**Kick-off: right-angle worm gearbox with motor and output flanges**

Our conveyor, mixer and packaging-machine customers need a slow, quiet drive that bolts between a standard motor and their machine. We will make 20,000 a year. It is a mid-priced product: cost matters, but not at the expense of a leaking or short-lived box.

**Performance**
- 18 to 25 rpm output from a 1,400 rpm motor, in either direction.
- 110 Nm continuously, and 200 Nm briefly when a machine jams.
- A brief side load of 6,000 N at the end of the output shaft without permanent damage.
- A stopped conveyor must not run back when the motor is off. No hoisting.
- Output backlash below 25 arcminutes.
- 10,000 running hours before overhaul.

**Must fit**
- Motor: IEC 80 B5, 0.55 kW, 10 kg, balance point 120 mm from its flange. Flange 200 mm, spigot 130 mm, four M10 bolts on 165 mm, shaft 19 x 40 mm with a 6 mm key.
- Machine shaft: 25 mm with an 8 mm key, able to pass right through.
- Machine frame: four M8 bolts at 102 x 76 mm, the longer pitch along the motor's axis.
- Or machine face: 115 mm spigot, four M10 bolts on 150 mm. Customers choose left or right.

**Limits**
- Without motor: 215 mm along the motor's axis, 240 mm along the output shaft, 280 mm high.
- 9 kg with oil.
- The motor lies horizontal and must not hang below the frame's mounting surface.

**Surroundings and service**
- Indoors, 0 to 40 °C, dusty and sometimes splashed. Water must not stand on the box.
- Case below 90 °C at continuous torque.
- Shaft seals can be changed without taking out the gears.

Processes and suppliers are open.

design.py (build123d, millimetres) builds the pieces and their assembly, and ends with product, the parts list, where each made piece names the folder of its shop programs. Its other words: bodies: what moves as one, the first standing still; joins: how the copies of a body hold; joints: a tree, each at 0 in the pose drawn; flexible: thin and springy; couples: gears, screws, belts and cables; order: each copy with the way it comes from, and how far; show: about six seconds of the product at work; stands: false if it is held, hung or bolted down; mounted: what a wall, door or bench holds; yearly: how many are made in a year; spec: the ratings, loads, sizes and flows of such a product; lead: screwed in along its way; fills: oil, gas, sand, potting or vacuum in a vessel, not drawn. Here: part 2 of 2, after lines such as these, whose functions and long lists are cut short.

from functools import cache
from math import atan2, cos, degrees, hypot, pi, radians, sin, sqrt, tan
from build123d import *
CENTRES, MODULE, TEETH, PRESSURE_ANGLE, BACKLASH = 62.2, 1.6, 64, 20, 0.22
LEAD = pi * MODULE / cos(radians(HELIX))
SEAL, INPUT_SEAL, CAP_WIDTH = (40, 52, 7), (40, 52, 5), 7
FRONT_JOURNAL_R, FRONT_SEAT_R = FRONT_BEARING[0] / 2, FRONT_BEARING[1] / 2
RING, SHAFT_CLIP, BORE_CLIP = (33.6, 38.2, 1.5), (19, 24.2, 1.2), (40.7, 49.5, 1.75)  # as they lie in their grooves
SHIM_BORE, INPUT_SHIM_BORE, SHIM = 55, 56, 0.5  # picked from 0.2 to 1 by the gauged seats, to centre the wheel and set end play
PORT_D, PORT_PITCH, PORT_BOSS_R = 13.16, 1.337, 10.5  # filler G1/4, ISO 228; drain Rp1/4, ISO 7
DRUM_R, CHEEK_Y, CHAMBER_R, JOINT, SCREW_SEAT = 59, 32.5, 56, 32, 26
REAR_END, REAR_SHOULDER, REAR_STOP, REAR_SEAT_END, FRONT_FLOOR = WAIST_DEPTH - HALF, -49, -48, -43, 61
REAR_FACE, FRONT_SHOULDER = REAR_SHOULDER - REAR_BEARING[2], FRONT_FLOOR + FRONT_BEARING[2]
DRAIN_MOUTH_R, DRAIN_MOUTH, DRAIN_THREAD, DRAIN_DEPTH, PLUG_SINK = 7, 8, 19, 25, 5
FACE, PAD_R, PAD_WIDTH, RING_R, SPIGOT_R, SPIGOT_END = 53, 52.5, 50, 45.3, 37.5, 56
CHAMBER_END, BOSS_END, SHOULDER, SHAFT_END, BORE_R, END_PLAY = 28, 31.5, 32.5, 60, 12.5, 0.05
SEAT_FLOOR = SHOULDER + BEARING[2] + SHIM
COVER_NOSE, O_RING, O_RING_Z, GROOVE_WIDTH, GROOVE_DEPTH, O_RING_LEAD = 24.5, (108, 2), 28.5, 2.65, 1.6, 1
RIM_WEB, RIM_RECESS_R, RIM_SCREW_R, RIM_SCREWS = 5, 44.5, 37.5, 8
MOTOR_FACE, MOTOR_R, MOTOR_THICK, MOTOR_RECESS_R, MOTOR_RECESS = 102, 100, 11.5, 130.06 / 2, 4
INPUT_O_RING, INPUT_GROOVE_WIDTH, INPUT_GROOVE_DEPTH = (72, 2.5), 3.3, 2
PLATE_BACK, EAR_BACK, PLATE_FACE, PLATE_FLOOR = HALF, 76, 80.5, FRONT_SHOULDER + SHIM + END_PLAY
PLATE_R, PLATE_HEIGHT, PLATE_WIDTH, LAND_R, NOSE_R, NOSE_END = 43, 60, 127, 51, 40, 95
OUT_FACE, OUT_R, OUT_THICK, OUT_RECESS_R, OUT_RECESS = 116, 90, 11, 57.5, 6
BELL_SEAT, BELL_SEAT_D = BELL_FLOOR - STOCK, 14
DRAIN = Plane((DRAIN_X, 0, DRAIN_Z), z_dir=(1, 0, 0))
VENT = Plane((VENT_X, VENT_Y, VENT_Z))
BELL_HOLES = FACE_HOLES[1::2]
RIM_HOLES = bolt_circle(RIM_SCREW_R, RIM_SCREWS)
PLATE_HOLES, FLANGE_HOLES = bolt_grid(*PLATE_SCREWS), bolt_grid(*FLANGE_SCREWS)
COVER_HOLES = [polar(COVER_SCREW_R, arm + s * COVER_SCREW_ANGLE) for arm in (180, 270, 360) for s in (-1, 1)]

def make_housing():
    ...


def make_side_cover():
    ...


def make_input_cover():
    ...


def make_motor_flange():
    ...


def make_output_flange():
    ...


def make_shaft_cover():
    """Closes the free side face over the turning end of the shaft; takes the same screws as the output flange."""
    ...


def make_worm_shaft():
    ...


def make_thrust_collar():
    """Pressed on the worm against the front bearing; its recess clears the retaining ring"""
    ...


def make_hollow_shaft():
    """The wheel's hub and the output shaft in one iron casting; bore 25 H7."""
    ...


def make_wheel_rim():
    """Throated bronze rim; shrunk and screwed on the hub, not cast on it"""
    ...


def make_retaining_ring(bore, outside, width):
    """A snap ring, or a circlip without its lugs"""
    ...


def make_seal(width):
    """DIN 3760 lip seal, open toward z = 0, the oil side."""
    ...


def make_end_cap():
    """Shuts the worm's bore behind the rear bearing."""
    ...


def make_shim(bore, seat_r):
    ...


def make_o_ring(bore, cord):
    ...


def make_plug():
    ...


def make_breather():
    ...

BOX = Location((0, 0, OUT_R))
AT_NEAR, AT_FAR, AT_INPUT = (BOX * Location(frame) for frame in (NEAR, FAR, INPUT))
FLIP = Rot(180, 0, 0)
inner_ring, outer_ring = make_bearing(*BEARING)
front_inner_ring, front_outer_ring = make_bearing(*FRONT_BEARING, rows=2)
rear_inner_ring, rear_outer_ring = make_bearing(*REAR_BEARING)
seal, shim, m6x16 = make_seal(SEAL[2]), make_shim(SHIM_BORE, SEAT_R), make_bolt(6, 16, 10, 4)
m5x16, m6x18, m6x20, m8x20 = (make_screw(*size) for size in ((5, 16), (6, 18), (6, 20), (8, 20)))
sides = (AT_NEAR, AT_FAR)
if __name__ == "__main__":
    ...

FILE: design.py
    assembly = Compound(children=[
        BOX * make_housing(),  # Housing-1
        AT_NEAR * make_side_cover(),  # Side cover-1
        AT_INPUT * make_input_cover(),  # Input cover-1
        AT_INPUT * make_motor_flange(),  # Motor flange-1
        AT_FAR * make_output_flange(),  # Output flange-1
        AT_NEAR * make_shaft_cover(),  # Shaft cover-1
        AT_INPUT * make_worm_shaft(),  # Worm shaft-1
        AT_INPUT * make_thrust_collar(),  # Thrust collar-1
        AT_FAR * make_hollow_shaft(),  # Hollow shaft-1
        AT_FAR * make_wheel_rim(),  # Wheel rim-1
        AT_INPUT * Pos(Z=FRONT_FLOOR - RING[2]) * make_retaining_ring(*RING),  # Retaining ring-1
        AT_INPUT * Pos(Z=REAR_FACE - SHAFT_CLIP[2]) * make_retaining_ring(*SHAFT_CLIP),  # Shaft circlip-1
        AT_INPUT * Pos(Z=REAR_STOP) * make_retaining_ring(*BORE_CLIP),  # Bore circlip-1
        *[side * Pos(Z=SHOULDER) * inner_ring for side in sides],  # Bearing inner ring
        *[side * Pos(Z=SHOULDER) * outer_ring for side in sides],  # Bearing outer ring
        AT_INPUT * Pos(Z=FRONT_FLOOR) * front_inner_ring,  # Front bearing inner ring-1
        AT_INPUT * Pos(Z=FRONT_FLOOR) * front_outer_ring,  # Front bearing outer ring-1
        AT_INPUT * Pos(Z=REAR_FACE) * rear_inner_ring,  # Rear bearing inner ring-1
        AT_INPUT * Pos(Z=REAR_FACE) * rear_outer_ring,  # Rear bearing outer ring-1
        *[side * Pos(Z=SPIGOT_END - SEAL[2]) * seal for side in sides],  # Shaft seal
        AT_INPUT * Pos(Z=NOSE_END - INPUT_SEAL[2]) * make_seal(INPUT_SEAL[2]),  # Input seal-1
        AT_NEAR * Pos(Z=O_RING_Z) * make_o_ring(*O_RING),  # O-ring-1
        AT_INPUT * Pos(Z=PLATE_BACK + INPUT_GROOVE_DEPTH / 2) * make_o_ring(*INPUT_O_RING),  # Input O-ring-1
        AT_INPUT * Pos(Z=REAR_END) * make_end_cap(),  # End cap-1
        *[side * Pos(Z=SEAT_FLOOR - SHIM) * shim for side in sides],  # Shim
        AT_INPUT * Pos(Z=FRONT_SHOULDER) * make_shim(INPUT_SHIM_BORE, FRONT_SEAT_R),  # Input shim-1
        *[AT_NEAR * Pos(x, y, SCREW_SEAT) * FLIP * m5x16 for x, y in COVER_HOLES],  # Side cover screw
        *[AT_INPUT * Pos(x, y, PLATE_FACE) * m6x18 for x, y in PLATE_HOLES],  # Input cover screw
        *[AT_INPUT * Pos(x, y, EAR_BACK) * FLIP * m6x16 for x, y in FLANGE_HOLES],  # Motor flange screw
        *[AT_FAR * Pos(x, y, -RIM_WEB) * FLIP * m6x20 for x, y in RIM_HOLES],  # Rim screw
        *[side * Pos(x, y, BELL_SEAT) * m8x20 for side in (AT_FAR, AT_NEAR) for x, y in BELL_HOLES],  # Side face screw
        BOX * Location(DRAIN) * Pos(Z=-PLUG_SINK) * make_plug(),  # Oil plug-1
        BOX * Location(VENT) * make_breather(),  # Breather-1
    ])


def copies(name, count):
    return [f"{name}-{k + 1}" for k in range(count)]


def put(names, way, travel):
    return {"put": names, "from": way, "travel": travel}


def rings(bearing, k=1):
    return [f"{bearing} inner ring-{k}", f"{bearing} outer ring-{k}"]


PAINTED = {"material": "aluminium A380", "finish": "#3c3f3e paint"}
CLIP = {"material": "spring steel", "finish": "blackened steel"}
THRUST_BEARING = {"bought": "double-row angular contact ball bearing 3207, 35x72x27", "material": "bearing steel 100Cr6", "finish": "steel"}
NITRILE = {"material": "rubber NBR", "finish": "#353837 rubber"}
MOTOR_SIDE, REAR, NEAR_SIDE, FAR_SIDE = [1, 0, 0], [-1, 0, 0], [0, -1, 0], [0, 1, 0]

product = {
    "name": "Worm gearbox with motor and output flanges",
    "yearly": 20000,
    "pieces": {
        "Housing": {"folder": "housing", **PAINTED},
        "Side cover": {"folder": "side_cover", **PAINTED},
        "Input cover": {"folder": "input_cover", **PAINTED},
        "Motor flange": {"folder": "motor_flange", **PAINTED},
        "Output flange": {"folder": "output_flange", **PAINTED},
        "Shaft cover": {"folder": "shaft_cover", **PAINTED},
        "Worm shaft": {"folder": "worm_shaft", "material": "nitriding steel 31CrMoV9", "finish": "blackened steel"},
        "Thrust collar": {"folder": "thrust_collar", "material": "steel C45", "finish": "steel"},
        "Hollow shaft": {"folder": "hollow_shaft", "material": "ductile iron", "finish": "blackened steel"},
        "Wheel rim": {"folder": "wheel_rim", "material": "bronze CuSn12", "finish": "bronze"},
        "Retaining ring": {"bought": "snap ring SW 35 for shafts", **CLIP, "flexible": True, "grams": 3},
        "Shaft circlip": {"bought": "circlip DIN 471 20x1.2", **CLIP, "grams": 1},
        # Holds the rear bearing back, off the wheel, when the worm is pressed out of it
        "Bore circlip": {"bought": "circlip DIN 472 47x1.75", **CLIP, "flexible": True, "grams": 7},
        # All four bearings are open, and dip in the oil
        "Bearing inner ring": {"bought": "BEARING 6008"},
        "Bearing outer ring": {"bought": "BEARING 6008"},
        "Front bearing inner ring": {**THRUST_BEARING, "grams": 140},
        "Front bearing outer ring": {**THRUST_BEARING, "grams": 300},
        "Rear bearing inner ring": {"bought": "BEARING 6204"},
        "Rear bearing outer ring": {"bought": "BEARING 6204"},
        # Seals and cap have a steel shell in their rubber, and the seals a garter spring
        "Shaft seal": {"bought": "radial shaft seal DIN 3760 A 40x52x7 NBR", **NITRILE, "grams": 12},
        "Input seal": {"bought": "radial shaft seal DIN 3760 A 40x52x5 NBR", **NITRILE, "grams": 9},
        "O-ring": {"bought": "ORING 108x2", "material": "rubber NBR"},
        "Input O-ring": {"bought": "ORING 72x2.5", "material": "rubber NBR"},
        "End cap": {"bought": "sealing cap 47x7 NBR", **NITRILE, "grams": 16},
        "Shim": {"bought": "shim ring DIN 988 55x68x0.5", "material": "steel", "finish": "steel", "grams": 5},
        "Input shim": {"bought": "shim ring DIN 988 56x72x0.5", "material": "steel", "finish": "steel", "grams": 6},
        # All screws are class 8.8 and go in with thread locker
        "Side cover screw": {"bought": "ISO4762 M5x16"},
        "Input cover screw": {"bought": "ISO4762 M6x18"},
        "Motor flange screw": {"bought": "ISO4017 M6x16", "finish": "blackened steel"},
        "Rim screw": {"bought": "ISO4762 M6x20"},
        "Side face screw": {"bought": "ISO4762 M8x20", "finish": "blackened steel"},
        # The plug's thread is tapered and goes in with sealant
        "Oil plug": {"bought": "socket pipe plug DIN 906 R1/4", "material": "steel", "finish": "blackened steel", "grams": 8,
                     "threads": [{"male": True, "d": PORT_D, "pitch": PORT_PITCH, "from": [0, 0, 0], "to": [0, 0, -10]}]},
        "Breather": {"bought": "breather plug G1/4 with dipstick and sealing washer", "material": "steel", "finish": "blackened steel", "grams": 18,
                     "threads": [{"male": True, "d": PORT_D, "pitch": PORT_PITCH, "from": [0, 0, 0], "to": [0, 0, -8]}]},
    },
    "bodies": {
        "case": ["Housing-1"],
        "worm": ["Worm shaft-1", "Thrust collar-1", "Retaining ring-1", "Front bearing inner ring-1", "Rear bearing inner ring-1", "Shaft circlip-1"],
        "wheel": ["Hollow shaft-1", "Wheel rim-1", *copies("Rim screw", RIM_SCREWS), *copies("Bearing inner ring", 2)],
    },
    "joins": [
        ["Wheel rim-1", "Hollow shaft-1", "press"],  # shrunk on hot, over two guide studs
        ["Thrust collar-1", "Worm shaft-1", "press"],
        ["Bearing inner ring-1", "Hollow shaft-1", "press"],
        ["Bearing inner ring-2", "Hollow shaft-1", "press"],
        ["Front bearing inner ring-1", "Worm shaft-1", "press"],
        ["Rear bearing inner ring-1", "Worm shaft-1", "press"],
        ["Shaft circlip-1", "Worm shaft-1", "snap"],
        ["Shaft seal-1", "Side cover-1", "press"],
        ["Shaft seal-2", "Housing-1", "press"],
        ["Input seal-1", "Input cover-1", "press"],
        ["End cap-1", "Housing-1", "press"],
    ],
    "joints": [
        {"name": "input", "type": "hinge", "on": "case", "moves": "worm", "at": [0, 0, OUT_R + CENTRES], "axis": [1, 0, 0]},
        {"name": "output", "type": "hinge", "on": "case", "moves": "wheel", "at": [0, 0, OUT_R], "axis": [0, 1, 0]},
    ],
    "couples": [{"follows": "output", "drive": "input", "ratio": -1 / TEETH, "between": ["Wheel rim-1", "Worm shaft-1"]}],
    "order": [
        {"put": ["Housing-1"]},
        put(["Bore circlip-1"], REAR, 30),
        put(["Shim-2"], NEAR_SIDE, 100),
        {"group": "wheel", "steps": [
            {"put": ["Hollow shaft-1"]},
            put(["Wheel rim-1"], NEAR_SIDE, 75),
            put(copies("Rim screw", RIM_SCREWS), NEAR_SIDE, 80),
            put(rings("Bearing", 1), NEAR_SIDE, 40),
            put(rings("Bearing", 2), FAR_SIDE, 40)]},
        put(["@wheel"], NEAR_SIDE, 115),
        {"group": "side cover", "steps": [{"put": ["Side cover-1"]}, put(["Shim-1"], FAR_SIDE, 30), put(["O-ring-1"], FAR_SIDE, 10)]},
        put(["@side cover"], NEAR_SIDE, 40),
        put(copies("Side cover screw", len(COVER_HOLES)), FAR_SIDE, 100),
        put(["Shaft seal-1"], NEAR_SIDE, 15),
        put(["Shaft seal-2"], FAR_SIDE, 15),
        {"group": "worm", "steps": [
            {"put": ["Worm shaft-1"]},
            put(rings("Front bearing"), REAR, 160),
            put(["Retaining ring-1"], REAR, 135),
            put(["Thrust collar-1"], REAR, 135)]},
        # The worm's tail passes over the wheel; then it is lowered into the throat and screwed home
        {"put": ["@worm"], "path": [[3 * LEAD, 0, 0], [0, 0, 5], [130, 0, 0]], "lead": LEAD, "at": [0, 0, OUT_R + CENTRES]},
        put(["Input O-ring-1"], MOTOR_SIDE, 35),
        {"group": "input cover", "steps": [{"put": ["Input cover-1"]}, put(["Input shim-1"], REAR, 20)]},
        put(["@input cover"], MOTOR_SIDE, 35),
        put(copies("Input cover screw", 4), MOTOR_SIDE, 45),
        put(["Input seal-1"], MOTOR_SIDE, 25),
        put(rings("Rear bearing"), REAR, 30),  # the worm's socket end stands on the press's anvil
        put(["Shaft circlip-1"], REAR, 15),
        put(["End cap-1"], REAR, 15),
        put(["Oil plug-1"], MOTOR_SIDE, 30),
        put(["Motor flange-1"], MOTOR_SIDE, 25),
        put(copies("Motor flange screw", 4), REAR, 20),
        put(["Output flange-1"], FAR_SIDE, 60),
        put(copies("Side face screw", 4), FAR_SIDE, 80),
        put(["Breather-1"], [0, 0, 1], 65),
        put(["Shaft cover-1"], NEAR_SIDE, 30),
        put(copies("Side face screw", 8)[4:], NEAR_SIDE, 40),
    ],
    "show": [{"move": {"input": 360 * TEETH / 2}, "seconds": 6, "steady": True}],
    "fills": [{"in": "Housing-1", "of": "synthetic oil", "litres": 0.45}],
    "stands": False,
    "mounted": ["Housing-1"],
    "spec": {
        "size": [OUT_R + MOTOR_FACE, MOTOR_R + OUT_FACE, OUT_R + CENTRES + MOTOR_R],
        "grams": 7700,
        "mates": [["Motor flange-1", "IEC 80 B5 input", [MOTOR_FACE, 0, OUT_R + CENTRES], MOTOR_SIDE],
                  ["Worm shaft-1", "keyed hub 19", [MOTOR_FACE - MOTOR_RECESS, 0, OUT_R + CENTRES], MOTOR_SIDE],
                  ["Hollow shaft-1", "keyed hub 25"], ["Output flange-1", "PCD 150"]],
        "work": [{"drive": "input", "by": "motor", "out": "output", "travel": 360 / TEETH, "newtons": 125000, "rated": 5100}],
        "loads": [{"joint": "output", "newton_metres": 223},
                  {"on": "Hollow shaft-1", "newtons": 7000, "way": [0, 0, -1], "at": [0, SHAFT_END, OUT_R]}],
    },
}
